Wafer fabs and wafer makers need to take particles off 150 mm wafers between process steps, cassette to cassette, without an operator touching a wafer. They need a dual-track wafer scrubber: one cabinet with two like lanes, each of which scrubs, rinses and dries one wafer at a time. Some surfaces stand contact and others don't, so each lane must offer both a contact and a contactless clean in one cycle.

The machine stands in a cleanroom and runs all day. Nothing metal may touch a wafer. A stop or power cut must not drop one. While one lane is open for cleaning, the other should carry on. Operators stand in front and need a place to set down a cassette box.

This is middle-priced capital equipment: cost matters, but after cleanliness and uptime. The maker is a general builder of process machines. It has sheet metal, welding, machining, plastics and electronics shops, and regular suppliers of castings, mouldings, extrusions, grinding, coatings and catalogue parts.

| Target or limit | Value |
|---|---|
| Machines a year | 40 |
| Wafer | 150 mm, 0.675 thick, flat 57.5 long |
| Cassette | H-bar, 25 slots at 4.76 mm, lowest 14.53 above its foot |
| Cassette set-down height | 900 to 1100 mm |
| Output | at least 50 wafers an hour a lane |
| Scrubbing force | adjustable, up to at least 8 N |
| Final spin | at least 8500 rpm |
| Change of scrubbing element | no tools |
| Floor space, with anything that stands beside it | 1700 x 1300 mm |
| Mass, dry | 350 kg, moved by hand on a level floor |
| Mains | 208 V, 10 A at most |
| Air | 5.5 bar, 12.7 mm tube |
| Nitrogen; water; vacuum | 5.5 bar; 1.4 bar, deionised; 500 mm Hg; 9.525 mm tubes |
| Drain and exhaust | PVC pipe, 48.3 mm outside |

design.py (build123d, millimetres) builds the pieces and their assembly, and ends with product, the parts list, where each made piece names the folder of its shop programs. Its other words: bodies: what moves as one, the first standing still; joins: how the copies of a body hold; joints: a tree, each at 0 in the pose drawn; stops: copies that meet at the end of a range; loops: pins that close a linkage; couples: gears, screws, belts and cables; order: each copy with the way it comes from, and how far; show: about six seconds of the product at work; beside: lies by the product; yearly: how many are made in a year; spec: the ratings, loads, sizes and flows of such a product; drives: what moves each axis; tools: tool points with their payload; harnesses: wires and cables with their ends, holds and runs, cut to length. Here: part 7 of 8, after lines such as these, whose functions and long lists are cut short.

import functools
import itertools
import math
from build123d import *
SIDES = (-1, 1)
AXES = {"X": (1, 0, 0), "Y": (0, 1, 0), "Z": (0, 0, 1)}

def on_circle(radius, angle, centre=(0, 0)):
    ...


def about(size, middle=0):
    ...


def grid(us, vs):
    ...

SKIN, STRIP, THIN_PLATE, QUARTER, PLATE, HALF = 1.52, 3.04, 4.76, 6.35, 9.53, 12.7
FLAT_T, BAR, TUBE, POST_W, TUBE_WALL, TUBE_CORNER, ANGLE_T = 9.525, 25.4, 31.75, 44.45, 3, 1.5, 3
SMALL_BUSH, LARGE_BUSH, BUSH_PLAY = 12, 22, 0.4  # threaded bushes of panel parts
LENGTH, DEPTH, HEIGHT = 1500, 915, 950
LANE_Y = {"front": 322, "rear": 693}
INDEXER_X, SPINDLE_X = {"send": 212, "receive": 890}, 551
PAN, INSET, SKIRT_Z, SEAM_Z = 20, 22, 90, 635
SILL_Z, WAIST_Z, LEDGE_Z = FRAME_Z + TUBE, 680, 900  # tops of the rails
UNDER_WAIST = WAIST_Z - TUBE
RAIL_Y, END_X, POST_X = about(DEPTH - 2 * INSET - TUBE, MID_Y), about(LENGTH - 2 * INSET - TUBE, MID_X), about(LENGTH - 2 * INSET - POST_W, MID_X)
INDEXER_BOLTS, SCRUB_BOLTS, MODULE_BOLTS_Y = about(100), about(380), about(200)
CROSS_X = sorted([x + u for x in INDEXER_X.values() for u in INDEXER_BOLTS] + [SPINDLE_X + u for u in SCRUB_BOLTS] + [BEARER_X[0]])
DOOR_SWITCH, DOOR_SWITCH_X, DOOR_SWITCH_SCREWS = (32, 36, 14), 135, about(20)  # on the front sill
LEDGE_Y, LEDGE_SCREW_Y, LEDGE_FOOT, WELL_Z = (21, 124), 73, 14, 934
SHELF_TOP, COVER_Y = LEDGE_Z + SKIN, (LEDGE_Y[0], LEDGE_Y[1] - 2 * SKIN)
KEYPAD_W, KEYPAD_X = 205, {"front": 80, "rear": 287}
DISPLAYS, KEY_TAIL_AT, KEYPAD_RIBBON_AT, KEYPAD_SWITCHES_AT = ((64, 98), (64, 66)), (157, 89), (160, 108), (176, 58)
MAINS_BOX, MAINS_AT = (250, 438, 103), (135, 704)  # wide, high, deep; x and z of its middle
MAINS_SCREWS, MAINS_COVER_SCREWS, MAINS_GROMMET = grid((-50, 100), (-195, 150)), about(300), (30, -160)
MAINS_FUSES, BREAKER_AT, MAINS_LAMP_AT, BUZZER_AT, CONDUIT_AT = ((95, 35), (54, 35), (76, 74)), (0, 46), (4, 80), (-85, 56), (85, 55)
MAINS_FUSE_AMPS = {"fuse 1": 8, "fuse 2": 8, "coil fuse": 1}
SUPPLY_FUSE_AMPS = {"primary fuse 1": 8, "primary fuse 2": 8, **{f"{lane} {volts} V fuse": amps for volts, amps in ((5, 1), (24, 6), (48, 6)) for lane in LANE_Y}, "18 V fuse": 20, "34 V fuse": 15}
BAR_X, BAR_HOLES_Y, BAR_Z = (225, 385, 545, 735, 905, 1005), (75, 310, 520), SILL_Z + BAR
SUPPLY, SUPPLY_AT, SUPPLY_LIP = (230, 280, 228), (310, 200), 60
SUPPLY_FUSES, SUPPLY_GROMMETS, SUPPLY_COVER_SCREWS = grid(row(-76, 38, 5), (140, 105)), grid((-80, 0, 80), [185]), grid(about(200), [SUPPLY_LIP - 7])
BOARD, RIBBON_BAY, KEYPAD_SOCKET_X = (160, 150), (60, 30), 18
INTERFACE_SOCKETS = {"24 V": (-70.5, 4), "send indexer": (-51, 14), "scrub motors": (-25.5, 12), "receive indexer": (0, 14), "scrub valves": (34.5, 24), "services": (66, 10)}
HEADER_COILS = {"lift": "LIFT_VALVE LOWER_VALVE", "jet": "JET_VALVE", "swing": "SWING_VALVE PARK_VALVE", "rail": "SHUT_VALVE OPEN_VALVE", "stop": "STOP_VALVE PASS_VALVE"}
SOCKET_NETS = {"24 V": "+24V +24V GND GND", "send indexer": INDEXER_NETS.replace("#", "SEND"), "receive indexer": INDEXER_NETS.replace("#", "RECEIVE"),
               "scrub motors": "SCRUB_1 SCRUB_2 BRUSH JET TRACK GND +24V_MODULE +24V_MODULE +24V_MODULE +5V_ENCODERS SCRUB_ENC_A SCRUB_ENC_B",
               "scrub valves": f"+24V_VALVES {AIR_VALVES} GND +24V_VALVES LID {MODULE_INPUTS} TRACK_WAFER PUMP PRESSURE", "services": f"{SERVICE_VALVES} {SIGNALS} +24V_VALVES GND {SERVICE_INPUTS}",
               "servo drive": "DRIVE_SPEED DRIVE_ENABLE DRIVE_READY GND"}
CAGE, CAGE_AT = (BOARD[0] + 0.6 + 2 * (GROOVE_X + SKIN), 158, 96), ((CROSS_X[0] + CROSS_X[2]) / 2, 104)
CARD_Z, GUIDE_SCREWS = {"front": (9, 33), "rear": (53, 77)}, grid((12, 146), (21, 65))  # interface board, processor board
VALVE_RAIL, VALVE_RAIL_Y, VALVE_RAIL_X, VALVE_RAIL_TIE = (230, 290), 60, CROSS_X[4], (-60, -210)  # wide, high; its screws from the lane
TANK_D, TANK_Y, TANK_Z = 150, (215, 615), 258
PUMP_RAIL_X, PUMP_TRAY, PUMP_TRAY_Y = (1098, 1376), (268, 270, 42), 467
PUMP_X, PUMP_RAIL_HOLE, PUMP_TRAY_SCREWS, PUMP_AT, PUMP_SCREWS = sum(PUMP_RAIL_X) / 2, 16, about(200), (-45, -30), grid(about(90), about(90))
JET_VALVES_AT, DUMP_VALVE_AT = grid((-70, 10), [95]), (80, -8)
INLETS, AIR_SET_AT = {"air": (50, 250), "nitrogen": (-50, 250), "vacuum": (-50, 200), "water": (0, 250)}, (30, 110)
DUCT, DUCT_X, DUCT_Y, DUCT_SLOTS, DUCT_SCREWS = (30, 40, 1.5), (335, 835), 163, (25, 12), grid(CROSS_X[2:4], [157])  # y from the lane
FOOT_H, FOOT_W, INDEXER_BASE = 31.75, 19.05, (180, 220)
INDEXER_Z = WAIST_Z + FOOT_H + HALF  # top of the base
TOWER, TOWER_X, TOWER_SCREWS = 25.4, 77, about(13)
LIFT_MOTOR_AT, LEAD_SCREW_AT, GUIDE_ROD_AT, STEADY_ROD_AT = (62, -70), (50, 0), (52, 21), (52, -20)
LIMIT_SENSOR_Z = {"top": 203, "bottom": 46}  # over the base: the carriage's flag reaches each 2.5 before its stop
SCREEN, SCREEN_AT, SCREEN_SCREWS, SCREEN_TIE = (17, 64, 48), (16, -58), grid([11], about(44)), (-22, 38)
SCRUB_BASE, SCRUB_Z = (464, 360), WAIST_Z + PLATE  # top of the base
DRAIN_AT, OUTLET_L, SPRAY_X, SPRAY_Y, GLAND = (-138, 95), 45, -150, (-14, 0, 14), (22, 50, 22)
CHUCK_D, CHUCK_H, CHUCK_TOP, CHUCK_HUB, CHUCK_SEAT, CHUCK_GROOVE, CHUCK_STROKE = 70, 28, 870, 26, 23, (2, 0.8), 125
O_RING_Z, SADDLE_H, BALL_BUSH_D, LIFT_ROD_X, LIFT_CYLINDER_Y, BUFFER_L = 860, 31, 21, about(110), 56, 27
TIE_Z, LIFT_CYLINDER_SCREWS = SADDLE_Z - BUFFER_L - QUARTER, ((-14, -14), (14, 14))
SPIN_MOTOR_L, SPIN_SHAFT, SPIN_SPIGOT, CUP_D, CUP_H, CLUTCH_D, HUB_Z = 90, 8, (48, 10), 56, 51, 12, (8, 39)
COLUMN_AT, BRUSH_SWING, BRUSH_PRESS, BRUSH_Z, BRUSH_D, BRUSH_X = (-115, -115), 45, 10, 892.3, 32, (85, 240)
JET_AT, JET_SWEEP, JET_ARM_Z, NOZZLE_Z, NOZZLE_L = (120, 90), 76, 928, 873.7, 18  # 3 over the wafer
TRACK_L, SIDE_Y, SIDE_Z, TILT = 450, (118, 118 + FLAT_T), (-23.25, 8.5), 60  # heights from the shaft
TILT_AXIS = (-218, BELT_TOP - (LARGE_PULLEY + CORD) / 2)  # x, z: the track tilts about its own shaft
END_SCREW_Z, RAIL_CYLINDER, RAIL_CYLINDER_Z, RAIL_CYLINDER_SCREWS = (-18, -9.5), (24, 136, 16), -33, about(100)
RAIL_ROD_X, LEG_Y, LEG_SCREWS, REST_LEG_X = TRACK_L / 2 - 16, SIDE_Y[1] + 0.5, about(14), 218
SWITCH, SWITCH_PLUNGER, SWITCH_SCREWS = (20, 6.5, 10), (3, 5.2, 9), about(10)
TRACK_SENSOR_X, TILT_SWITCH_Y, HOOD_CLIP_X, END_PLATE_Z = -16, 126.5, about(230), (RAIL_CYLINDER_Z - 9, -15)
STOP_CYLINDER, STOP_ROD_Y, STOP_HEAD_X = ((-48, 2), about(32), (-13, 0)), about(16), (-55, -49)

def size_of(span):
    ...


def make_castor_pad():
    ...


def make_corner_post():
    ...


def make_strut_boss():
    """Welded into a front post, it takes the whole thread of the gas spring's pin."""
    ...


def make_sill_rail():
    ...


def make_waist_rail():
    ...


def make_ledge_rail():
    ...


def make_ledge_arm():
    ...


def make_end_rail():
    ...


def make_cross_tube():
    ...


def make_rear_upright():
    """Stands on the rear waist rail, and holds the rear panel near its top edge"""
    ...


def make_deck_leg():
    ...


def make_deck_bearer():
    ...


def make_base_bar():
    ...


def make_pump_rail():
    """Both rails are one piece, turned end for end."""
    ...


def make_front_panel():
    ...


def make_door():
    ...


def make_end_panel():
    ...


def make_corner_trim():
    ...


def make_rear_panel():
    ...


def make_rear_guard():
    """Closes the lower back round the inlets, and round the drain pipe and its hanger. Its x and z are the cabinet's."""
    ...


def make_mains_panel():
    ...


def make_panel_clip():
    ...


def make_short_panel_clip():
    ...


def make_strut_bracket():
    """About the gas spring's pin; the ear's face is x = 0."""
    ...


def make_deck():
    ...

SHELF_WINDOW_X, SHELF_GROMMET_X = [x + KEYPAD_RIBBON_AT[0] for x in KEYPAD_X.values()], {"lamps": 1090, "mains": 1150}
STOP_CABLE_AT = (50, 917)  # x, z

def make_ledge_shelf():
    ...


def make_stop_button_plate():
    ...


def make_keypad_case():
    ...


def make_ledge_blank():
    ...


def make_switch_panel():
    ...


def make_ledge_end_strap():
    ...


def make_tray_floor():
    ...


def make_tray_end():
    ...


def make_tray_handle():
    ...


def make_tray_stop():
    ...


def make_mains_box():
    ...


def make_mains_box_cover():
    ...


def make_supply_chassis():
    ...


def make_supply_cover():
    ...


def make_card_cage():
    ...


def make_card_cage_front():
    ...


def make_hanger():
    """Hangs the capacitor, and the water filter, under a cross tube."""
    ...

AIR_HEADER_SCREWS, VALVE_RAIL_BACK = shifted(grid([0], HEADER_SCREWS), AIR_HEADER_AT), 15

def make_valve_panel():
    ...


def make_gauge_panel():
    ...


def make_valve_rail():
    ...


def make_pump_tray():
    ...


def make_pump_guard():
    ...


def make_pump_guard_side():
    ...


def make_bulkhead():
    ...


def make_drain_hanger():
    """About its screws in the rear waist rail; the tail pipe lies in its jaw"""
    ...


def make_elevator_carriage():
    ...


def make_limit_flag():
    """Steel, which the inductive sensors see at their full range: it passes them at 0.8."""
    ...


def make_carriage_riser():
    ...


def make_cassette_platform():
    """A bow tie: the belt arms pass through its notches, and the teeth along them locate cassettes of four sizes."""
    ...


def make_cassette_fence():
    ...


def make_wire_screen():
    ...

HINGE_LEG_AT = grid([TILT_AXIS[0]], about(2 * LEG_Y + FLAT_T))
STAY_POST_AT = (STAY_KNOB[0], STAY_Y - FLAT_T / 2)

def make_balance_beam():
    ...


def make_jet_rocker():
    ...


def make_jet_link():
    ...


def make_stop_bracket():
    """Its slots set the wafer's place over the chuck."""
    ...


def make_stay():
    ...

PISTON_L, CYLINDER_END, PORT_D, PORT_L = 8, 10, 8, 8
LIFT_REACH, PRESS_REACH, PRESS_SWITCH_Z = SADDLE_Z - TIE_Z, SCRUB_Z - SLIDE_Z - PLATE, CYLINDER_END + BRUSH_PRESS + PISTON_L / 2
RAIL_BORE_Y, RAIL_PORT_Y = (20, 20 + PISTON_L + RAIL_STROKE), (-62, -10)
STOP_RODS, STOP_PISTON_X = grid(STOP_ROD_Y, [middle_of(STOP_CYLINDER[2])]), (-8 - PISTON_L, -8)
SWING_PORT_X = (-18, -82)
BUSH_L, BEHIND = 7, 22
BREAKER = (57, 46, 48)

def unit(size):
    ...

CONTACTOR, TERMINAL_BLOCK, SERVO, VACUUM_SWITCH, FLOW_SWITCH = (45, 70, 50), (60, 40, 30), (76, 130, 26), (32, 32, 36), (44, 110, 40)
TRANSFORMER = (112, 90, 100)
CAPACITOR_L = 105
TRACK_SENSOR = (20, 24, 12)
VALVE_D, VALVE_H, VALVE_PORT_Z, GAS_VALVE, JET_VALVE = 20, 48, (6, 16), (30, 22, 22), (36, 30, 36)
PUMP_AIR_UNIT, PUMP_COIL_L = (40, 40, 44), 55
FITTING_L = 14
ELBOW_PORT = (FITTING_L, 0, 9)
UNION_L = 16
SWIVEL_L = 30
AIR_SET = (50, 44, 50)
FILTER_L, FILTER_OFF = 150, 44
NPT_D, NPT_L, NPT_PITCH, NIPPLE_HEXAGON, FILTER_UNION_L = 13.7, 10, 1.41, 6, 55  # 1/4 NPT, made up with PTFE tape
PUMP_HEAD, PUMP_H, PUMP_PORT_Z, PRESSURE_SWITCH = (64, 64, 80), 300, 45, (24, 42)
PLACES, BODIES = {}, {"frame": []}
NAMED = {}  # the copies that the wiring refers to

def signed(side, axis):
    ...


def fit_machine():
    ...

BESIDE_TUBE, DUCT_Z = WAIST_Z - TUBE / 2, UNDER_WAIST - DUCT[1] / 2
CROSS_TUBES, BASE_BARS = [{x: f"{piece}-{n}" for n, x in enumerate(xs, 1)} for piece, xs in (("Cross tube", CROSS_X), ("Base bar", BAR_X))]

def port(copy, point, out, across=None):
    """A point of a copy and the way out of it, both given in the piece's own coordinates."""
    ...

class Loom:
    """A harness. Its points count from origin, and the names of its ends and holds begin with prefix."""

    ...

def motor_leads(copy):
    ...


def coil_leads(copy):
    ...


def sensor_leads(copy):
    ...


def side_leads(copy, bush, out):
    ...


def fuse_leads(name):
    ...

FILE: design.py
# ---- Mains
def lay_mains():
    """Breaker, fuses and contactor feed the transformer. The stop button, the selector and the start button lie in the contactor's coil.
    On each side of the contactor, terminals 1 and 2 are main poles and 3 is the holding contact, which bridges the start button."""
    box = (MAINS_AT[0], DEPTH, MAINS_AT[1])
    cord = Loom("mains cord")
    mouth = port("Cable gland-1", (0, 0, 90), "-Z")
    cord.end("building", {"at": mouth["at"], "out": mouth["out"]}, "open")
    cord.end("terminals", port("Terminal block-1", (0, -TERMINAL_BLOCK[1] / 2, 18), "-Y", "X"), "ferrule", pitch=15)
    cord.run("building", cord.hold("gland", port("Cable gland-1", (0, 0, 10), "+Z")["at"], "Z", by="Cable gland-1"), "terminals")
    cord.cable("3x1.5 cable", 9, "building", "terminals", cores=[["L1", "1", "1", "brown", 6], ["L2", "2", "2", "black", 6], ["PE", "3", "3", "green-yellow"]])

    loom = Loom("mains", origin=box)
    loom.end("terminals", port("Terminal block-1", (0, TERMINAL_BLOCK[1] / 2, 18), "+Y", "X"), "ferrule", pitch=15)
    loom.end("breaker", port("Breaker-1", (0, 0, -BREAKER[2]), "-Z", "X"), "ferrule", pitch=10)
    for name, side in (("contactor in", 1), ("contactor out", -1)):
        loom.end(name, port("Contactor-1", (0, side * CONTACTOR[1] / 2, 40), signed(side, "Y"), "X"), "ferrule", pitch=9)
    loom.end("coil", port("Contactor-1", (0, CONTACTOR[1] / 2, 15), "+Y", "X"), "ferrule", pitch=18)
    for name in (*MAINS_FUSE_AMPS, "primary fuse 1", "primary fuse 2"):
        loom.end(name, fuse_leads(name), "solder", pitch=6)
    loom.end("lamp", port("Mains lamp-1", (0, 0, -BEHIND), "-Z", "X"), pitch=4)
    for name, out, d in (("earth", "+Y", 4), ("supply earth", "-Y", 4), ("frame earth", "-Y", 5), ("stop earth", "+Y", 4), ("switch earth", "+Y", 4)):
        loom.end(name, port(NAMED[name], (0, 0, 0), out, "Z"), f"ring M{d}")
    loom.end("primary", port("Transformer-1", (-35, 0, TRANSFORMER[2]), "+Z", "X"), pitch=8)
    loom.end("stop", side_leads("Stop button body-1", LARGE_BUSH, "+Y"), "ferrule", pitch=4)
    loom.end("selector", side_leads("Selector-1", LARGE_BUSH, "-X"), "ferrule", pitch=4)
    loom.end("start", side_leads("Key switch-1", LARGE_BUSH, "-X"), "ferrule", pitch=4)
    top, middle = loom.hold("top", (55, 50, 110), "Z"), loom.hold("middle", (55, 8, -20), "Z", by="tape", on="Mains box-1")
    loom.fan(top, "breaker", "fuse 1", "fuse 2", "coil fuse", "lamp", "contactor in", "coil", middle)
    loom.fan(middle, "terminals", "contactor out", "earth")
    ties = [loom.tube_tie(CROSS_X[0], y, -1) for y in (780, 580, 400)]
    loom.run(middle, (MAINS_GROMMET[0], 25, MAINS_GROMMET[1] + 10), (MAINS_GROMMET[0], -20, MAINS_GROMMET[1]), *ties, cover="sleeve")
    loom.origin = (0, 0, 0)
    x, y, z = SUPPLY_AT[0] + SUPPLY_GROMMETS[0][0], SUPPLY_AT[1] + SUPPLY[1] / 2, BAR_Z + SUPPLY_GROMMETS[0][1]
    loom.run(ties[-1], (140, 370, 560), (x - 20, y + 60, z + 30), (x, y, z), loom.hold("supply", (x, y - 40, z), "Y"), cover="sleeve")
    loom.fan("supply", "primary", "supply earth", "primary fuse 1", "primary fuse 2")
    ledge = [loom.hold(f"ledge {x}", (x, LEDGE_Y[1] + 3, LEDGE_Z - TUBE / 2), "X", by="tape", on="Ledge rail-2") for x in (110, 400, 680, 950)]
    loom.run(ties[-1], loom.hold("end rail", (INSET + TUBE + 3, 230, BESIDE_TUBE), "Y", tie="End rail-2"), (65, 150, 780), *ledge, cover="sleeve")
    loom.run(ties[-1], (150, 440, 642), "frame earth")
    loom.run(ledge[0], (STOP_CABLE_AT[0] + 10, 155, 905), loom.hold("stop well", (STOP_CABLE_AT[0], LEDGE_Y[1] - SKIN / 2, STOP_CABLE_AT[1]), "Y", by="Small grommet-3"), cover="sleeve")
    loom.fan("stop well", "stop", "stop earth")
    x = SHELF_GROMMET_X["mains"]
    loom.run(ledge[-1], (1030, 115, 850), (x - 25, LEDGE_SCREW_Y, 860), (x, LEDGE_SCREW_Y, 890), (x, LEDGE_SCREW_Y, 908), (x + 25, LEDGE_SCREW_Y, 924),
             loom.hold("switches", (1290, LEDGE_SCREW_Y, SHELF_TOP + 3.5), "X", by="tape", on="Ledge shelf-1", after="Ledge shelf-1"), cover="sleeve")
    loom.fan("switches", "selector", "start")
    loom.run("switches", (1345, 110, 908), (1440, 112, 912), "switch earth")
    for n, colour in ((1, "brown"), (2, "black")):
        size = f"AWG16 600 V {colour}"
        loom.wire(f"L{n}", size, 6, ("terminals", n), ("breaker", n))
        loom.wire(f"L{n}_ON", size, 6, ("breaker", n + 2), (f"fuse {n}", 1))
        loom.wire(f"L{n}_FUSED", size, 6, (f"fuse {n}", 2), ("contactor in", n))
        loom.wire(f"L{n}_FUSED", f"AWG20 600 V {colour}", 0.01, (f"fuse {n}", 2), ("lamp", n))
        loom.wire(f"L{n}_RUN", size, 6, ("contactor out", n), (f"primary fuse {n}", 1))
        loom.wire(f"PRIMARY_{n}", size, 6, (f"primary fuse {n}", 2), ("primary", n))
    loom.wire("PE", "AWG16 600 V green-yellow", 0, ("terminals", 3), *[(name, 1) for name in ("earth", "frame earth", "supply earth", "stop earth", "switch earth")])
    for net, *pins in (("L1_FUSED", ("contactor in", 1), ("coil fuse", 1)), ("CONTROL", ("coil fuse", 2), ("stop", 1)), ("NOT_STOPPED", ("stop", 2), ("selector", 1)),
                       ("READY", ("selector", 2), ("start", 1), ("contactor out", 3)), ("COIL", ("start", 2), ("contactor in", 3), ("coil", 1)),
                       ("L2_FUSED", ("contactor in", 2), ("coil", 2))):
        loom.wire(net, "AWG20 600 V red", 0.1, *pins)


# ---- 5, 24 and 48 V
def lay_power():
    loom, rear, high = Loom("power", origin=(*SUPPLY_AT, BAR_Z)), SUPPLY[1] / 2, SUPPLY_GROMMETS[0][1]
    fuses = [loom.end(name, fuse_leads(name), "solder", pitch=6) for name in SUPPLY_FUSE_AMPS if "primary" not in name]
    blocks = [loom.plug(name, "Distribution board-1", n) for n, name in enumerate(("inlet", "front 24 V", "front 5 V", "rear 24 V", "rear 5 V"), 1)]
    loom.end("secondary", port("Transformer-1", (25, 0, TRANSFORMER[2]), "+Z", "X"), pitch=8)
    bridges = [loom.end(f"{volts} V bridge", port(f"Rectifier-{n}", (0, 8, 11), "+Z", "X"), "solder", pitch=7) for n, volts in ((1, 24), (2, 48))]
    loom.end("capacitor", port("Capacitor-1", (0, 0, CAPACITOR_L + 5), "+Z", "X"), "screw", pitch=28)
    front, back = loom.hold("fuses", (15, -30, 125), "Y"), loom.hold("back", (40, 40, 160), "Y")
    loom.fan(front, *fuses)
    loom.run(front, (10, -70, 100), loom.hold("blocks", (0, -105, 65), "Z"))
    loom.fan("blocks", *blocks)
    loom.run(front, back, cover="ties")
    loom.fan(back, "secondary", *bridges)
    loom.run(back, (0, rear - 20, high), (0, rear + 20, high), (-60, rear + 30, high + 80), loom.hold("cards", (-115, 125, 350), "Z"), cover="ties")
    loom.run(back, (80, rear - 20, high), loom.hold("outside", (80, rear + 20, high), "Y"), cover="ties")
    loom.run("outside", (70, rear + 35, high + 50), (55, 20, 265), (51, -10, 310), "capacitor", cover="twisted")
    loom.origin = (0, 0, 0)
    ties = [loom.hold(f"bar {x}", (x, 490, BAR_Z + 3), "X", by="tape", on=BASE_BARS[x]) for x in BAR_X[2:4]]
    loom.run("outside", (420, 450, 240), *ties, cover="ties")
    for n, (volts, bridge, size, amps) in enumerate(zip((18, 34), bridges, ("AWG10", "AWG12"), (15, 12))):  # rms: 1.7 times the direct current
        loom.wire(f"AC{volts}_1", f"{size} yellow", amps, ("secondary", 2 * n + 1), (f"{volts} V fuse", 1))
        loom.wire(f"AC{volts}_FUSED", f"{size} yellow", amps, (f"{volts} V fuse", 2), (bridge, 2))
        loom.wire(f"AC{volts}_2", f"{size} yellow", amps, ("secondary", 2 * n + 2), (bridge, 3))
    loom.wire("+24V", "AWG12 red", 9, (bridges[0], 1), ("inlet", 1))
    loom.wire("GND", "AWG12 black", 9, (bridges[0], 4), ("inlet", 2))
    loom.wire("+48V", "AWG14 violet", 7, ("capacitor", 1), (bridges[1], 1), ("front 48 V fuse", 1), ("rear 48 V fuse", 1))
    loom.wire("0V", "AWG14 blue", 7, ("capacitor", 2), (bridges[1], 4))
    for n, (lane, y) in enumerate(LANE_Y.items(), 1):
        for volts, board, net, size, amps, ground in ((24, "Interface", "+24V", "AWG18", 4.5, 3), (5, "Processor", "+5V_IN", "AWG22", 0.6, 2)):
            loom.run("cards", card := loom.plug(f"{lane} {board.lower()}", f"{board} board-{n}", 1, out=list(AXES["Y"])))
            loom.wire(f"+{volts}V", f"{size} red", amps, (f"{lane} {volts} V", 1), (f"{lane} {volts} V fuse", 1))
            loom.wire(net, f"{size} red", amps, (f"{lane} {volts} V fuse", 2), (card, 1))
            loom.wire("GND", f"{size} black", amps, (f"{lane} {volts} V", 2), (card, ground))
        servo = loom.end(f"{lane} servo", port(NAMED[f"{lane} servo"], (25, -57, SERVO[2]), "+Z", "X"), "ferrule", pitch=5)
        loom.run(ties[-1], (850, y + 20 if lane == "front" else y - 80, 300), (930, y - 25, 430), servo, cover="twisted")
        loom.wire(f"+48V_{lane.upper()}", "AWG18 violet", 3.5, (f"{lane} 48 V fuse", 2), (servo, 1))
        loom.wire("0V", "AWG18 blue", 3.5, ("capacitor", 2) if lane == "front" else (bridges[1], 4), (servo, 2))

# ---- Control
def wire_indexer(loom, lane, end, *way):
    """The indexer's cable rises in front of the base. Its jacket ends there, and the cores go on to the two motors and the sensor board."""
    name, socket, net, front = f"{lane} {end}", f"{end} indexer", end.upper(), -INDEXER_BASE[1] / 2 - 3.2
    loom.origin = (INDEXER_X[end], LANE_Y[lane], INDEXER_Z)
    split = loom.end(f"{end} cores", {"at": loom.point((-20, front, 28 - HALF / 2)), "along": list(AXES["Z"])}, "strip")
    loom.run(*way, (-20, -125, -50), loom.hold(f"{end} base", (-20, front, -HALF / 2), "Z", by="tape", on=NAMED[f"{name} base"]), split, cover="ties")
    loom.multicore("14x0.14 cable", 6.1, socket, split, SOCKET_NETS[socket], (1.2, 1.2, 0.6, 0.6, 0.05, 0.05))
    load = functools.partial(loom.load, socket=socket, start=split)
    sensors = " ".join(f"{net}_{sensor}>{sensor}" for sensor in ("WAFER", "TOP", "BOTTOM", "CASSETTE"))
    loom.fan(split, load(loom.plug(f"{end} sensors", NAMED[f"{name} board"], 1), nets=f"+24V_VALVES>+24V GND {sensors}", amps=0.05),
             load(loom.end(f"{end} belt motor", motor_leads(NAMED[f"{name} belt motor"])), nets=f"+24V_{net} {net}_BELT", amps=0.6))
    loom.run(split, (15, -112, 65), (55, -108, 90), (LIFT_MOTOR_AT[0], -90, 108),
             load(loom.end(f"{end} lift motor", motor_leads(NAMED[f"{name} lift motor"])), nets=f"{net}_LIFT_1 {net}_LIFT_2 +5V_ENCODERS GND {net}_ENC_A {net}_ENC_B", amps=1.2))


def wire_scrub_module(loom, lane, duct, mouth):
    """Gives the far end of the duct."""
    def unit(name):
        return NAMED[f"{lane} {name}"]

    def motor(name, nets, amps):
        return loom.load(loom.end(f"{name} motor", motor_leads(unit(f"{name} motor"))), "scrub motors", nets, amps)

    def switch(name, where, nets):
        return loom.load(loom.end(name, where), "scrub valves", nets)

    y = LANE_Y[lane]
    loom.origin = (SPINDLE_X, y, 0)
    brush, jet, valves, rest, far = [loom.hold(f"duct {x}", (x - SPINDLE_X, DUCT_Y, DUCT_Z), "X") for x in (465, 615, 690, 765, DUCT_X[1] - 10)]
    loom.run(mouth, brush, jet, valves, rest, far, **{"in": duct})

    hood, tilt, lid = [loom.end(name, port(unit(name), (0, SWITCH[1] / 2, -SWITCH[2] / 2), "-Z", "X")) for name in ("hood switch", "tilt switch", "lid switch")]
    loom.load(hood, "scrub valves", "GND")
    loom.wire("HOOD_ON", "AWG26 flex white", 0.02, (hood, 2), (tilt, 1))
    loom.wire("TRACK_DOWN", "AWG26 flex grey", 0.02, (tilt, 2), (lid, 2))
    loom.load(lid, "scrub valves", "LID")

    leg = [loom.hold(f"leg {z}", (TILT_AXIS[0] + BAR / 2 + 2, HINGE_LEG_AT[1][1], z), "Z", tie=unit("hinge legs")[1]) for z in (735, 860)]
    bar = loom.clips(unit("wire clips"))
    loom.run(mouth, (-245, DUCT_Y - 5, 665), (-225, 150, 705), *leg, (-200, 145, 925), *bar, (178, 130, 952), (190, 95, 950),
             switch("rail switches", port(unit("rail cylinder"), (TRACK_L / 2 - RAIL_ROD_X - RAIL_CYLINDER[0], 50, 4), "-X", "Y"), "GND RAILS_OPEN RAILS_SHUT"))
    loom.run(bar[0], lid)
    loom.run(bar[1], (25, 130, 953.5), (30, 108, 954), (0, 100, 956), switch("track sensor", port(unit("track sensor"), (0, -TRACK_SENSOR[2] / 2, 5), "-Y", "X"), "+24V_VALVES GND TRACK_WAFER"))
    loom.run(leg[0], (-150, 160, 720), *[loom.hold(f"post {z}", (STAY_POST_AT[0] - BAR / 2 - 1.5, STAY_POST_AT[1], z), "Z", tie=unit("stay post")) for z in (735, 825)], hood)
    loom.run(rest, (234, DUCT_Y - 25, DUCT_Z), (239, 132, 685), *[loom.hold(f"rest {z}", (REST_LEG_X + FLAT_T / 2 + 1.5, TILT_SWITCH_Y, z), "Z", tie=unit("rest legs")[1]) for z in (745, 875)], tilt)
    loom.run(leg[0], (-205, 90, 760), (-215, 10, 770), motor("track", "+24V_MODULE TRACK", 0.6))

    tie = loom.hold("tie plate", (LIFT_ROD_X[0] - 9, 24, TIE_Z - 2), "Y", tie=unit("tie plate"))
    loom.run(brush, (-66, DUCT_Y - 25, DUCT_Z), (-70, 100, 520), tie, cover="ties")
    loom.run(tie, (-75, -25, 445), (-105, -90, 440), motor("brush", "+24V_MODULE BRUSH", 0.8))
    loom.run(tie, (-75, -25, 452), (-50, -75, 500), home := switch("brush switch", port(unit("swing cylinder"), (-60, 0, -10), "-Z", "X"), "GND"))
    loom.run(leg[0], (-196, 122, 712), *[loom.hold(f"base {v}", (-196, v, SCRUB_Z + 1.2), "Y", by="tape", on=unit("base")) for v in (70, -60)], (-175, -140, 700), (-110, -160, 712),
             raised := switch("press switch", port(unit("press cylinder"), (-14.5, 0, -PRESS_SWITCH_Z), "-X", "Y"), "BRUSH_PARKED"))
    loom.wire("BRUSH_HOME", "AWG26 flex white", 0.02, (home, 2), (raised, 2))  # in series: the brush counts as parked when it is swung back and up

    loom.run(jet, loom.hold("jet branch", (84, DUCT_Y - 22, DUCT_Z), "Y"))
    loom.run("jet branch", (80, 118, 570), motor("jet", "+24V_MODULE JET", 0.6))
    loom.run("jet branch", switch("jet sensor", sensor_leads(unit("jet sensor")), "+24V_VALVES GND JET_PARKED"))

    edge = VALVE_RAIL_X - VALVE_RAIL[0] / 2 - SPINDLE_X
    bridge = (VALVE_RAIL_X + VALVE_RAIL_TIE[0] - SPINDLE_X, VALVE_RAIL_Y + VALVE_RAIL_BACK - SKIN - 3.5, UNDER_WAIST + VALVE_RAIL_TIE[1])
    upper, lower = loom.hold("air valves", (edge - 15, -20, 600), "Z"), loom.hold("gas valves", bridge, "X", tie=unit("valve rail"))
    loom.run(valves, (159, DUCT_Y - 25, DUCT_Z), loom.hold("tube", (SCRUB_BOLTS[1] - TUBE / 2 - 5.5, 40, BESIDE_TUBE), "Y", by="tape", on=CROSS_TUBES[CROSS_X[3]]), upper, (edge - 15, 30, 470), lower, cover="ties")
    for (name, coils), copy in zip(HEADER_COILS.items(), unit("header valves")):
        loom.run(upper, loom.load(loom.end(f"{name} valve", coil_leads(copy)), "scrub valves", f"+24V_VALVES {coils}", 0.2))
    for name, copy in zip(("chuck valve", "back nitrogen", "top nitrogen", "press valve"), unit("gas valves")):
        loom.run(lower, loom.load(loom.end(name, coil_leads(copy)), "scrub valves" if "valve" in name else "services", "+24V_VALVES " + name.upper().replace(" ", "_"), 0.2))
    loom.run(lower, loom.load(loom.end("vacuum switch", port(unit("vacuum switch"), (0, 0, VACUUM_SWITCH[2]), "+Z", "X")), "services", "GND VACUUM"))
    command = loom.end("servo", port(unit("servo"), (-SERVO[0] / 2, -40, 13), "-X", "Y"), "ferrule", pitch=3.5)
    loom.run(lower, loom.multicore("4x0.14 screened cable", 4.4, "servo drive", command, SOCKET_NETS["servo drive"]))
    loom.run(lower, switch("lift switches", port(unit("lift cylinder"), (20, 0, -60), "+X", "Y"), "GND CHUCK_UP CHUCK_DOWN"))
    loom.run(lower, (140, 30, 330), (70, 5, 185), slow := loom.end("scrub motor", motor_leads(unit("scrub motor"))))
    loom.multicore("6x0.14 robot cable", 4.5, "scrub motors", slow, "SCRUB_1 SCRUB_2 +5V_ENCODERS GND SCRUB_ENC_A SCRUB_ENC_B", (1.5, 1.5))
    return far


def wire_pump(loom, gather, tie):
    """Either lane's board may feed the pump's air valve. The current passes the door switch and the second contacts of all six guard switches,
    so any guard that opens stops the pump and dumps its water."""
    loom.prefix, loom.origin = "", (0, 0, 0)
    door = loom.end("door switch", port("Door switch-1", (0, DOOR_SWITCH[1] / 2, DOOR_SWITCH[2] / 2), "+Y", "X"))
    post = [loom.hold(f"corner post {z}", (POST_X[0], INSET + TUBE + 1.5, z), "Z", tie="Corner post-1") for z in (200, 380, 560)]
    loom.run(gather, (220, 335, 632), loom.tube_tie(CROSS_X[0], 290, off=1.5), loom.tube_tie(CROSS_X[0], 275, off=1.5), (125, 200, 620), (60, 75, 600), *post[::-1], (75, 80, 150), door)
    coil = loom.end("pump valve", port("Pump air valve-1", (0, PUMP_COIL_L, PUMP_AIR_UNIT[2] / 2), "+Y", "X"))
    pressure = loom.end("pressure switch", port("Pressure switch-1", (0, PRESSURE_SWITCH[0] / 2, PRESSURE_SWITCH[1] - 8), "+Y", "Z"))
    side = [loom.hold(f"pump guard {z}", (PUMP_X - PUMP_TRAY[0] / 2 + 1.6, PUMP_TRAY_Y + 85, z), "Z", by="tape", on="Pump guard side-1") for z in (520, 260)]
    loom.run(tie, coil)
    loom.run(tie, (1030, 470, 625), (1095, 545, 585), *side, (1115, 500, 195), pressure, cover="ties")
    contacts = [(f"{lane} {guard} switch", pin) for lane in LANE_Y for guard in ("hood", "tilt", "lid") for pin in (3, 4)]
    chain = [(door, 2), *contacts, (coil, 1)]
    for n, pins in enumerate(zip(chain[::2], chain[1::2]), 1):
        loom.wire(f"GUARDED_{n}", "AWG26 flex orange", 0.1, *pins)
    for n, lane in enumerate(LANE_Y):
        loom.prefix = lane
        loom.load(door, "scrub valves", "PUMP", 0.1)
        loom.load(coil, "services", "GND", 0.1, first=2)
        loom.load(pressure, "scrub valves", "GND PRESSURE", first=2 * n + 1)


def lay_control():
    """All plugs of the card cage gather under one cross tube. A duct behind each lane carries its branches."""
    loom, trunk = Loom("control"), CROSS_X[1]
    gather, fork = loom.tube_tie(trunk, 350, off=8.5), loom.tube_tie(trunk, 410, off=8.5)
    back = [loom.tube_tie(trunk, y, off=6) for y in (540, 660, 770)]
    loom.run(gather, fork, *back, cover="ties")
    loom.run(back[-1], (MAINS_AT[0] + MAINS_GROMMET[0] + 6, DEPTH - 30, MAINS_AT[1] + MAINS_GROMMET[1] - 4), (MAINS_AT[0] + MAINS_GROMMET[0] - 4, DEPTH + 15, MAINS_AT[1] + MAINS_GROMMET[1] - 4),
             *[loom.hold(f"mains box {z}", (MAINS_AT[0] + BUZZER_AT[0], DEPTH + SKIN + 2, z), "Z", by="tape", on="Mains box-1") for z in (610, 820)], cover="sleeve")
    water, lamps = loom.hold("water panel", (690, 215, 400), "Y"), loom.hold("lamps", (SHELF_GROMMET_X["lamps"] - 35, INSET + TUBE + 1.5, LEDGE_Z - 22), "X", by="tape", on="Ledge rail-1")
    for n, (lane, y) in enumerate(LANE_Y.items(), 1):
        loom.prefix, loom.origin = lane, (0, 0, 0)
        loom.fan(gather, *[loom.plug(socket, f"Interface board-{n}", number) for number, socket in enumerate(INTERFACE_SOCKETS, 1) if number > 1], loom.plug("servo drive", f"Processor board-{n}", 4))
        mouth = loom.hold("duct mouth", (DUCT_X[0] + 5, y + DUCT_Y, DUCT_Z), "X")
        loom.run((fork, back[-1])[n - 1], mouth, cover="ties")
        wire_indexer(loom, lane, "send", *([gather, (28, -17, -82), loom.tube_tie(trunk, y - 75, -1, 3)] if lane == "front" else [fork, (28, -238, -82), loom.tube_tie(trunk, y - 185, -1, 3)]))
        far = wire_scrub_module(loom, lane, f"Wiring duct-{n}", mouth)
        ties = [loom.tube_tie(CROSS_X[4], y + v, 1, 3) for v in (112, 20, -75)]
        wire_indexer(loom, lane, "receive", far, *ties)
        loom.origin = (0, 0, 0)
        if lane == "front":
            loom.run(ties[-1], (900, 100, 700), (985, 65, 820), lamps, cover="ties")
            loom.run("air valves", (700, 270, 450), water, cover="ties")
            loom.run(ties[0], (900, 400, 635), pump := loom.tube_tie(CROSS_X[-1], 370, off=2.2), cover="ties")
        for name, copy in zip(("rinse water", "brush water"), NAMED["header valves"][n - 1:4:2]):
            loom.run(water, loom.load(loom.end(name, port(copy, (-VALVE_D / 2, 0, 38), "-X", "Z")), "services", "+24V_VALVES " + name.upper().replace(" ", "_"), 0.2))
        loom.run(water, loom.load(loom.end("flow switch", port(f"Flow switch-{n}", (0, FLOW_SWITCH[1] / 2, 34), "+Y", "X")), "services", "GND FLOW"))
        loom.run(lamps, *[(SHELF_GROMMET_X["lamps"], LEDGE_SCREW_Y, z) for z in about(14, LEDGE_Z)],
                 loom.load(loom.end("pilot lamp", side_leads(f"Pilot lamp-{n}", SMALL_BUSH, ("+X", "-X")[n - 1]), "solder", pitch=4), "services", "+24V_VALVES PILOT"))
        loom.run("mains box 820", loom.load(loom.end("buzzer", port("Buzzer-1", (0, 8 * n - 12, -BEHIND), "-Z", "X")), "services", "+24V_VALVES BUZZER"))
    wire_pump(loom, gather, pump)


def lay_sensors(lane, end):
    name = f"{lane} {end}"
    origin, (belt_tower, lift_tower), face = (INDEXER_X[end], LANE_Y[lane], INDEXER_Z), NAMED[f"{name} towers"], TOWER / 2 + 1.5

    def sensor(loom, place, copy, number, nets="+24V_SENSORS #_SENSOR GND"):
        ends = loom.end(place, sensor_leads(copy)), loom.plug(f"{place} plug", NAMED[f"{name} board"], number, fitted_in_place=True, keyed="labelled")
        for pin, (net, colour) in enumerate(zip(nets.replace("#", place.upper()).split(), ("violet", "pink", "blue", "black")), 1):
            loom.wire(net, f"AWG26 flex {colour}", 0.01, *[(each_end, pin) for each_end in ends])
        return ends

    wafer, limits, cassette = [Loom(f"{name} {what}", NAMED[f"{name} last screw"], origin) for what in ("wafer sensor", "limit sensors", "cassette sensor")]
    head, plug = sensor(wafer, "wafer", NAMED[f"{name} wafer sensor"], 5, "EMITTER GND LIGHT GND")
    wafer.run(head, *[wafer.hold(f"tie {z}", (face - TOWER_X, 0, z), "Z", tie=belt_tower) for z in (195, 60)], (-60, -16, 25), plug)
    (top, top_plug), (bottom, bottom_plug) = [sensor(limits, place, copy, number) for place, copy, number in zip(LIMIT_SENSOR_Z, NAMED[f"{name} limits"], (2, 3))]
    ties = [limits.hold(f"tie {z}", (TOWER_X + face, -10, z), "Z", tie=lift_tower) for z in (160, 18)]
    limits.run(top, *ties, (80, -28, 3), (40, -30, 3), limits.hold("base", (10, -18, 1.6), "X", by="tape", on=NAMED[f"{name} base"]), (-28, -22, 4), top_plug)
    limits.run(ties[1], bottom)
    limits.run("base", (-28, -30, 4), bottom_plug)
    head, plug = sensor(cassette, "cassette", NAMED[f"{name} cassette sensor"], 4)
    tie = cassette.hold("screen", (SCREEN_AT[0] - 1.5, SCREEN_AT[1] + SCREEN_TIE[0], SCREEN_TIE[1]), "Y", tie=NAMED[f"{name} screen"])
    cassette.run(head, (5, -60, 170), (5, -110, 70), tie, cover="pink sleeve")
    cassette.run(tie, (-5, -58, 54), (-36, -59, 36), plug)


def lay_lane_cables(n, lane):
    """The ribbons between the boards, the keypad's own leads, and the spin motor's cable."""
    def loom(name, after="Wiring duct-2"):
        return Loom(f"{lane} {name}", after)

    cards, keypad, keys, switches, spin = loom("card ribbon", f"Processor board-{n}"), loom("keypad ribbon", "Ledge shelf-1"), loom("key tail", f"Keypad board-{n}"), loom("keypad switches", f"Keypad board-{n}"), loom("spin motor")
    cards.run(cards.plug("interface", f"Interface board-{n}", 7, exit=[0, 0, 1]), cards.plug("processor", f"Processor board-{n}", 2, exit=[0, 0, -1]))
    cards.cable("ribbon 26-way", 1, "interface", "processor", amps=0.02)
    x, window, floor = CAGE_AT[0] + KEYPAD_SOCKET_X, SHELF_WINDOW_X[n - 1], UNDER_WAIST - CAGE[2]
    level, rail, rise = floor + CARD_Z[lane][1] + 13, INSET + TUBE + 3, window - 2
    round_the_cage = [(*corner, level) for corner in ((x, 282), (CROSS_X[2] + 2, 282), (CROSS_X[2] + 2, 88), (rise, 88), (rise, rail))]
    keypad.run(keypad.plug("processor", f"Processor board-{n}", 5, exit=[0, 0, 1]), *round_the_cage, (rise, rail, 720),
               (window, 125, 790), (window, LEDGE_SCREW_Y, 855), (window, LEDGE_SCREW_Y, 922), keypad.plug("keypad", f"Keypad board-{n}", 1, exit=[0, -1, 0]), dressed=True)
    keypad.cable("ribbon 10-way", 1, "processor", "keypad", amps=0.3)
    keys.run(keys.end("mat", port(f"Key mat-{n}", (KEY_TAIL_AT[0], KEY_TAIL_AT[1] - 22, 0), "-Z", "X")), keys.plug("board", f"Keypad board-{n}", 2))
    keys.cable("FFC 12-way 1.0 pitch", 0.3, "mat", "board", amps=0.01)
    plug = switches.plug("board", f"Keypad board-{n}", 3)
    switches.run(plug, switches.hold("split", (KEYPAD_X[lane] + 110, 40, HEIGHT - 34), "X"))
    for first, piece, net in ((1, "Power key", "POWER_KEY"), (3, "Program lock", "LOCK")):
        switches.run("split", switches.end(net, port(f"{piece}-{n}", (0, 0, -BEHIND), "-Z", "Y"), "solder", pitch=4))
        switches.wire(net, "AWG26 white", 0.01, (plug, first), (net, 1))
        switches.wire("GND", "AWG26 black", 0.01, (plug, first + 1), (net, 2))
    spin.origin, way = (SPINDLE_X, LANE_Y[lane], 0), (*on_circle(1, -30), 0)
    spin.run(spin.end("motor", port(NAMED[f"{lane} spin motor"], (*on_circle(27, -30), 15 - SPIN_MOTOR_L), way)), (150, -70, 350), (330, -50, 450),
             spin.end("drive", port(NAMED[f"{lane} servo"], (-12, -57, SERVO[2]), "+Z", "X"), "pluggable 3.81 9"))
    spin.cable("3x0.5 + 6x0.14 screened robot cable", 6.5, "motor", "drive", amps=4)


# ---- Hoses
AIR_LINE, GAS_LINE, MAIN_LINE = [(f"green PU hose {d}x{bore}", d) for d, bore in ((4, 2.5), (6, 4), (8, 5.5))]
WATER_LINE, WATER_MAIN, JET_LINE = ("white PFA hose 4x2.5", 4), ("white PFA hose 9.5x6.4", 9.5), ("black high-pressure hose 6.4x3, 400 bar", 6.4)


def hose(name, line, start, end, *points, lane=None, after="Wiring duct-2"):
    """With a lane, the points count from its spindle. A point given with words is a hold."""
    loom = Loom(f"{lane} {name}" if lane else name, after, (SPINDLE_X, LANE_Y[lane], 0) if lane else (0, 0, 0))
    stations = [loom.hold(f"tie {n}", **point) if isinstance(point, dict) else point for n, point in enumerate(points, 1)]
    loom.run(loom.end("source", start, "fitting" if "on" in start else "open"), *stations, loom.end("use", end, "fitting"))
    loom.cable(*line, "source", "use")


def valve_port(copy, n=0):
    return port(copy, (VALVE_D / 2 + PORT_L, 0, VALVE_PORT_Z[n]), "+X")


def gas_port(lane, name, which):
    """The supply comes in at the top and goes on from there; the outlet is below."""
    copy = NAMED[f"{lane} gas valves"][("chuck", "back", "top", "press").index(name)]
    x, side = {"in": (-8, 1), "on": (8, 1), "out": (0, -1)}[which]
    return port(copy, (x, side * GAS_VALVE[1] / 2, 14), signed(side, "Y"))


def header_port(prefix=""):
    return port(NAMED[f"{prefix} header inlet".strip()], (0, 4, 9), "+Y")


def air_outlet(name):
    return port("Air set-1", (*grid(about(24), about(22))[("front", "rear", "brush", "pump").index(name)], AIR_SET[2]), "+Z")


def back_port(copy, behind=BEHIND, x=0):
    return port(copy, (x, 0, -behind), "-Z")


def pump_port(x, y, out, z=PUMP_PORT_Z):
    return port("Jet pump-1", (x, y, z), out)


def lay_lane_hoses(n, lane):
    def unit(name):
        return NAMED[f"{lane} {name}"]

    lift, jet, swing, rail, stop = unit("header valves")
    rinse, brush = NAMED["header valves"][n - 1:4:2]
    sprays, (vacuum, purge) = [port(union, (0, 0, -UNION_L), "-Z") for union in unit("sprays")], [port(elbow, ELBOW_PORT, "+X") for elbow in unit("spindle ports")]
    hose("lift air", AIR_LINE, valve_port(lift), port(unit("lift cylinder"), (20 + PORT_L, 0, 5 - CHUCK_STROKE - PISTON_L - 2 * CYLINDER_END), "+X"), (262, 5, 470), (200, 0, 330), (100, 56, 315), lane=lane)
    hose("lower air", AIR_LINE, valve_port(lift, 1), port(unit("lift cylinder"), (20 + PORT_L, 0, -5), "+X"), (262, -10, 478), (215, -45, 440), (120, 5, 440), (70, 56, 458), lane=lane)
    for k, x in enumerate(SWING_PORT_X):
        hose(f"swing air {k + 1}", AIR_LINE, valve_port(swing, k), port(unit("swing cylinder"), (x, 0, -10 - PORT_L), "-Z"), (268, -20, 545), (160, -85, 505), (x + 80, -85, 500), lane=lane)
    hose("press air", AIR_LINE, gas_port(lane, "press", "out"), port(unit("press cylinder"), (14.5 + PORT_L, 0, 5 - BRUSH_PRESS - PISTON_L - 2 * CYLINDER_END), "+X"),
         (320, 75, 330), (150, 115, 350), (-70, 105, 450), (-125, 0, 600), (-142, -22, 685), (-110, -45, 715), lane=lane)
    hose("chuck vacuum", AIR_LINE, port(unit("vacuum switch"), (0, -VACUUM_SWITCH[1] / 2, 14), "-Y"), vacuum, (160, 25, 320), (80, -30, 350), lane=lane)
    hose("back nitrogen", AIR_LINE, gas_port(lane, "back", "out"), purge, (230, 15, 320), (130, -30, 360), lane=lane)
    hose("top nitrogen", AIR_LINE, gas_port(lane, "top", "out"), sprays[2], (270, 80, 315), (150, 125, 340), (-70, 115, 440), (-110, 40, 560), (SPRAY_X, SPRAY_Y[2], 680), lane=lane)
    floor = [(-60, 250 - LANE_Y[lane], 200), (-85, -20, 260)] if lane == "rear" else [(-60, -90, 260)]
    hose("rinse valve", WATER_LINE, valve_port(rinse), port(f"Needle valve-{n}", (0, 15, 10), "+Y"), lane=lane)
    hose("rinse water", WATER_LINE, back_port(f"Needle valve-{n}", BUSH_L + 1), sprays[1], *floor, (-105, 0, 450), (SPRAY_X, SPRAY_Y[1], 660), lane=lane)
    hose("brush valve", WATER_LINE, valve_port(brush), port(f"Needle valve-{n + 2}", (0, 15, 10), "+Y"), lane=lane)
    hose("brush flow", WATER_LINE, back_port(f"Needle valve-{n + 2}", BUSH_L + 1), port(f"Flow switch-{n}", (10, FLOW_SWITCH[1] / 2, 14), "+Y"),
         (190, 200 - LANE_Y[lane], 230), (215, 215 - LANE_Y[lane], 335), (190 + 45 * n, 175 - LANE_Y[lane], 335), lane=lane)
    hose("brush water", WATER_LINE, port(f"Flow switch-{n}", (-10, FLOW_SWITCH[1] / 2, 14), "+Y"), sprays[0], (190, 205 - LANE_Y[lane], 350), (90, 235 - LANE_Y[lane], 220),
         {"point": (BAR_X[2] - SPINDLE_X, 222 + 8 * n - LANE_Y[lane], BAR_Z + 2.2), "along": "X", "by": "tape", "on": BASE_BARS[BAR_X[2]]}, *floor, (-105, -15, 450), (SPRAY_X, SPRAY_Y[0], 660), lane=lane)
    valve, gap = f"Jet valve-{n}", 660 - LANE_Y[lane]
    hose("jet pilot", AIR_LINE, valve_port(jet), port(valve, (0, 0, 80), "+Z"), (300, 15, 520), (430, 20, 480), (520, gap, 380), (540 + 80 * n, gap - 30, 300), lane=lane)
    hose("jet feed", JET_LINE, pump_port(40 * n - 60, PUMP_HEAD[1] / 2, "+Y", 25), port(valve, (0, -JET_VALVE[1] / 2, 22), "-Y"), lane=lane)
    hose("jet water", JET_LINE, port(valve, (JET_VALVE[0] / 2, 0, 22), "+X"), port(unit("jet swivel"), (0, 0, SWIVEL_L), "+Z"),
         (585 + 80 * n, gap - 70, 200), (540 + 60 * n, gap, 230), (330, gap + 10, 200), (170, 130, 280), (JET_AT[0], JET_AT[1], 500), lane=lane)

    track = Loom(f"{lane} rail air", origin=(SPINDLE_X, LANE_Y[lane], 0))
    leg = [track.hold(f"leg {z}", (TILT_AXIS[0], -LEG_Y - FLAT_T - 5.5, z), "Z", tie=unit("hinge legs")[0]) for z in (745, 850)]
    clips = track.clips(unit("hose clips"))
    under = track.hold("tube", (SCRUB_BOLTS[1], -162, UNDER_WAIST - 5.5), "X", by="tape", on=CROSS_TUBES[CROSS_X[3]])
    track.run(under, (0, -188, 660), (-150, -188, 690), (-205, -165, 705), *leg, (-222, -145, 925), *clips)
    for k, (y, rod) in enumerate(zip(RAIL_PORT_Y, STOP_RODS)):
        for name, valve, cylinder, *points in (("rail", rail, port(unit("rail cylinder"), (0, y, -RAIL_CYLINDER[2] / 2 - PORT_L), "-Z"), (190, -120, 940), (RAIL_ROD_X, y - 30, 900)),
                                               ("stop", stop, port(unit("stop cylinder"), (STOP_CYLINDER[0][1] + PORT_L, *rod), "+X"), (190, -120, 940), (192, -85, 928), (190 + 5 * k, -45, 942))):
            ends = track.end(f"{name} valve {k + 1}", valve_port(valve, k), "fitting"), track.end(f"{name} cylinder {k + 1}", cylinder, "fitting")
            track.run(ends[0], (272, -30, 595), (250, -135, 625), under)
            track.run(clips[-1], *points, ends[1])
            track.cable(*AIR_LINE, *ends)


def lay_supply_hoses():
    unions = {name: back_port(NAMED[f"{name} union"], BEHIND - 10) for name in INLETS}
    front_in, rear_in, water_in, water_on = header_port("front"), header_port("rear"), header_port(), port("Push-in fitting-1", (0, 0, FITTING_L), "+Z")
    hose("air inlet", MAIN_LINE, unions["air"], port("Air set-1", (AIR_SET[0] / 2, 0, 28), "+X"), (1290, 810, 350), (1335, 840, 275))
    hose("rear air", MAIN_LINE, air_outlet("rear"), rear_in, (1150, 740, 270), (900, 660, 400), (785, 675, 460))
    hose("front air", MAIN_LINE, air_outlet("front"), front_in, (1150, 715, 235), (1062, 600, 240), (1050, 350, 320), (900, 250, 400), (780, 290, 460))
    hose("pump air gauge", AIR_LINE, pump_port(0, 0, "+Z", PUMP_H), back_port("Air gauge-1"))
    hose("regulator air", AIR_LINE, air_outlet("brush"), back_port("Brush regulator-1", 45, -5), (1200, 720, 190), (1050, 680, 170),
         *[{"point": (BAR_X[-1] + BAR / 2 + 2.2, y, BAR_Z - BAR / 2), "along": "Y", "tie": BASE_BARS[BAR_X[-1]]} for y in (570, 280)], (1000, 205, 170))
    hose("brush gauge", AIR_LINE, port("Brush regulator-1", (10.25, 0, -30), "+X"), back_port("Small gauge-1"), (1000, 175, 215), (990, 175, 175))
    hose("brush pressure", AIR_LINE, port("Brush regulator-1", (-10.25, 0, -30), "-X"), gas_port("front", "press", "in"), (880, 185, 260), (870, 290, 430), (885, 360, 450))
    hose("rear brush pressure", AIR_LINE, gas_port("front", "press", "on"), gas_port("rear", "press", "on"), (940, 370, 450), (985, 420, 440), (970, 680, 450))
    hose("rear nitrogen", GAS_LINE, unions["nitrogen"], gas_port("rear", "top", "on"), (1100, 740, 400), (920, 690, 450))
    hose("front nitrogen", GAS_LINE, gas_port("rear", "back", "in"), gas_port("front", "top", "on"), (830, 700, 455), (980, 480, 440), (970, 345, 450), (890, 345, 460))
    hose("vacuum inlet", GAS_LINE, unions["vacuum"], port("Vacuum tank-1", (0, size_of(TANK_Y) / 2 + 8, 0), "+Y"))
    hose("front vacuum", GAS_LINE, port("Vacuum tank-1", (0, -130, TANK_D / 2), "+Z"), gas_port("front", "chuck", "on"), (920, 290, 420), (820, 340, 460))
    hose("rear vacuum", GAS_LINE, gas_port("front", "chuck", "in"), gas_port("rear", "chuck", "in"), (740, 370, 440), (700, 420, 440), (740, 700, 445))
    filter_ends = [port("Line filter-1", (side * FILTER_L / 2, 0, FILTER_OFF), signed(side, "X")) for side in SIDES]
    hose("water inlet", WATER_MAIN, unions["water"], filter_ends[1], (1180, 740, 420), (1030, 640, 490), (1030, 260, 520), (950, 110, 470))
    hose("filtered water", WATER_MAIN, filter_ends[0], water_in, (570, 90, 470), (545, 75, 380))
    hose("pump water", WATER_LINE, water_on, pump_port(0, -PUMP_HEAD[1] / 2, "-Y"), (720, 110, 365), (950, 190, 365), (1170, 300, 350), (1185, 355, 260))
    hose("pump gauge", JET_LINE, pump_port(PUMP_HEAD[0] / 2, 0, "+X"), back_port("Pump gauge-1"), (1290, 430, 230))
    first = port("Filter union-1", (0, 0, FILTER_UNION_L - 18), "+Z")
    hose("water from the stand", WATER_MAIN, first, port(NAMED["water union"], (0, 0, 12), "+Z"), (1060, 1020, 385), (1120, 975, 384), (1185, 970, 383), after="@filter stand")


def lay_pump_hoses():
    """Switched off, or with a guard open, the air valve exhausts the pump's drive and the dump valve's pilot, and the water's pressure falls into the drain."""
    half, middle = PUMP_AIR_UNIT[0] / 2, PUMP_AIR_UNIT[2] / 2
    hose("pump supply", MAIN_LINE, air_outlet("pump"), port("Pump air valve-1", (0, -half, middle), "-Y"), (1190, 720, 300), (1075, 600, 340), (1078, 450, 365))
    hose("pump air", MAIN_LINE, port("Pump regulator-1", (-half, 0, middle), "-X"), pump_port(0, 55, "+Y", PUMP_H - 9), (1082, 590, 450), (1135, 640, 440), (1190, 590, 430))
    hose("dump pilot", AIR_LINE, port("Pump air valve-1", (0, 0, PUMP_AIR_UNIT[2]), "+Z"), port("Dump valve-1", (0, 0, 80), "+Z"), (1035, 440, 435), (1085, 612, 405), (1200, 600, 370), (1310, 490, 300))
    hose("dump feed", JET_LINE, pump_port(PUMP_HEAD[0] / 2, DUMP_VALVE_AT[1] - PUMP_AT[1], "+X", 22), port("Dump valve-1", (-JET_VALVE[0] / 2, 0, 22), "-X"))
    hose("dump water", WATER_LINE, port(NAMED["dump inlet"], (0, 0, FITTING_L), "+Z"), port("Dump valve-1", (0, JET_VALVE[1] / 2, 22), "+Y"), (430, 735, 490), (470, 790, 420), (480, 830, 220),
         *[{"point": (bar, 830, BAR_Z + 2.2), "along": "X", "by": "tape", "on": BASE_BARS[bar]} for bar in (BAR_X[2], BAR_X[3], BAR_X[5])], (1300, 720, 185), (1325, 600, 190))


def lay_wiring():
    lay_supply_hoses()
    lay_pump_hoses()
    for n, lane in enumerate(LANE_Y, 1):
        lay_lane_hoses(n, lane)
        lay_lane_cables(n, lane)
        for end in INDEXER_X:
            lay_sensors(lane, end)
    lay_mains()
    lay_power()
    lay_control()


def in_tree_order(joints, body="frame"):
    return [below for joint in joints if joint["on"] == body for below in (joint, *in_tree_order(joints, joint["moves"]))]


def both_lanes(seconds, steady=False, **moves):
    return {"move": {f"{lane} {name.replace('_', ' ')}": value for lane in LANE_Y for name, value in moves.items()}, "seconds": seconds, **({"steady": True} if steady else {})}


def flows(n, lane):
    """The passages inside a scrub module; hoses lead to their mouths. The nitrogen has passed its throttle."""
    def flow(of, bar, bore, *mouths):
        return {"of": of, "bar": bar, "bore": bore, **{way: port(copy, point, "+Z")["at"] for way, (copy, point) in zip(("in", "out"), mouths)}}

    vacuum, purge = [(elbow, (0, 0, -3)) for elbow in NAMED[f"{lane} spindle ports"]]
    return [flow("vacuum", -0.7, 2, (NAMED[f"{lane} chuck"], (0, 0, -2)), vacuum),
            flow("nitrogen", 0.2, 2, purge, (NAMED[f"{lane} chuck"], (0, CHUCK_D / 2 + 5, -5))),
            flow("water", 345, 2, (NAMED[f"{lane} jet swivel"], (0, 0, SWIVEL_L - 1)), (f"Jet nozzle-{n}", (0, 0, 9)))]


def copies(name, piece):
    return [place * piece for place in PLACES[name]]


WETTED = ("Filter capsule, Filter nipple, Filter union, Inlet union, Line filter, Water header inlet, Water header, Water valve, Push-in fitting, Needle valve, Flow switch, Spray union, Spray tube, Fan nozzle, "
          "Jet pump, Pump gauge, Jet valve, Dump valve, Pressure switch, Jet swivel, Swivel O-ring, Jet shaft, Jet tube, Jet nozzle, Jet cap, Brush, Brush arbor, Thumb screw, Mitre gearbox, Brush column, Column cap, "
          "Chuck, Air ring, Chamber tub, Chamber hood, Drip lip")
ORDER = fit_machine()
lay_wiring()

if __name__ == "__main__":
    assembly = Compound(children=[
        *copies("Castor pad", make_castor_pad()),  # Castor pad
        *copies("Corner post", make_corner_post()),  # Corner post
        *copies("Strut boss", make_strut_boss()),  # Strut boss
        *copies("Sill rail", make_sill_rail()),  # Sill rail
        *copies("Waist rail", make_waist_rail()),  # Waist rail
        *copies("Ledge rail", make_ledge_rail()),  # Ledge rail
        *copies("Ledge arm", make_ledge_arm()),  # Ledge arm
        *copies("End rail", make_end_rail()),  # End rail
        *copies("Cross tube", make_cross_tube()),  # Cross tube
        *copies("Rear upright", make_rear_upright()),  # Rear upright
        *copies("Deck leg", make_deck_leg()),  # Deck leg
        *copies("Deck bearer", make_deck_bearer()),  # Deck bearer
        *copies("Base bar", make_base_bar()),  # Base bar
        *copies("Pump rail", make_pump_rail()),  # Pump rail
        *copies("Hanger", make_hanger()),  # Hanger
        *copies("Front panel", make_front_panel()),  # Front panel
        *copies("Door", make_door()),  # Door
        *copies("End panel", make_end_panel()),  # End panel
        *copies("Corner trim", make_corner_trim()),  # Corner trim
        *copies("Rear panel", make_rear_panel()),  # Rear panel
        *copies("Rear guard", make_rear_guard()),  # Rear guard
        *copies("Mains panel", make_mains_panel()),  # Mains panel
        *copies("Panel clip", make_panel_clip()),  # Panel clip
        *copies("Short panel clip", make_short_panel_clip()),  # Short panel clip
        *copies("Strut bracket", make_strut_bracket()),  # Strut bracket
        *copies("Deck", make_deck()),  # Deck
        *copies("Ledge shelf", make_ledge_shelf()),  # Ledge shelf

        *copies("Stop button plate", make_stop_button_plate()),  # Stop button plate
        *copies("Keypad case", make_keypad_case()),  # Keypad case
        *copies("Ledge blank", make_ledge_blank()),  # Ledge blank
        *copies("Switch panel", make_switch_panel()),  # Switch panel
        *copies("Ledge end strap", make_ledge_end_strap()),  # Ledge end strap
        *copies("Tray floor", make_tray_floor()),  # Tray floor
        *copies("Mains box", make_mains_box()),  # Mains box
        *copies("Mains box cover", make_mains_box_cover()),  # Mains box cover
        *copies("Valve panel", make_valve_panel()),  # Valve panel
        *copies("Valve rail", make_valve_rail()),  # Valve rail
        *copies("Pump tray", make_pump_tray()),  # Pump tray
        *copies("Bulkhead", make_bulkhead()),  # Bulkhead
        *copies("Wire screen", make_wire_screen()),  # Wire screen
        *copies("Balance beam", make_balance_beam()),  # Balance beam
        *copies("Jet link", make_jet_link()),  # Jet link
        *copies("Stop bracket", make_stop_bracket()),  # Stop bracket
        *copies("Drain hanger", make_drain_hanger()),  # Drain hanger
        *copies("Supply chassis", make_supply_chassis()),  # Supply chassis
        *copies("Supply cover", make_supply_cover()),  # Supply cover
        *copies("Card cage", make_card_cage()),  # Card cage
        *copies("Card cage front", make_card_cage_front()),  # Card cage front
        *copies("Pump guard", make_pump_guard()),  # Pump guard
        *copies("Pump guard side", make_pump_guard_side()),  # Pump guard side
        *copies("Gauge panel", make_gauge_panel()),  # Gauge panel
        *copies("Stay", make_stay()),  # Stay
        *copies("Jet rocker", make_jet_rocker()),  # Jet rocker
        *copies("Limit flag", make_limit_flag()),  # Limit flag
        *copies("Tray end", make_tray_end()),  # Tray end
        *copies("Tray handle", make_tray_handle()),  # Tray handle
        *copies("Tray stop", make_tray_stop()),  # Tray stop
        *copies("Elevator carriage", make_elevator_carriage()),  # Elevator carriage
        *copies("Carriage riser", make_carriage_riser()),  # Carriage riser
        *copies("Cassette platform", make_cassette_platform()),  # Cassette platform
        *copies("Cassette fence", make_cassette_fence()),  # Cassette fence
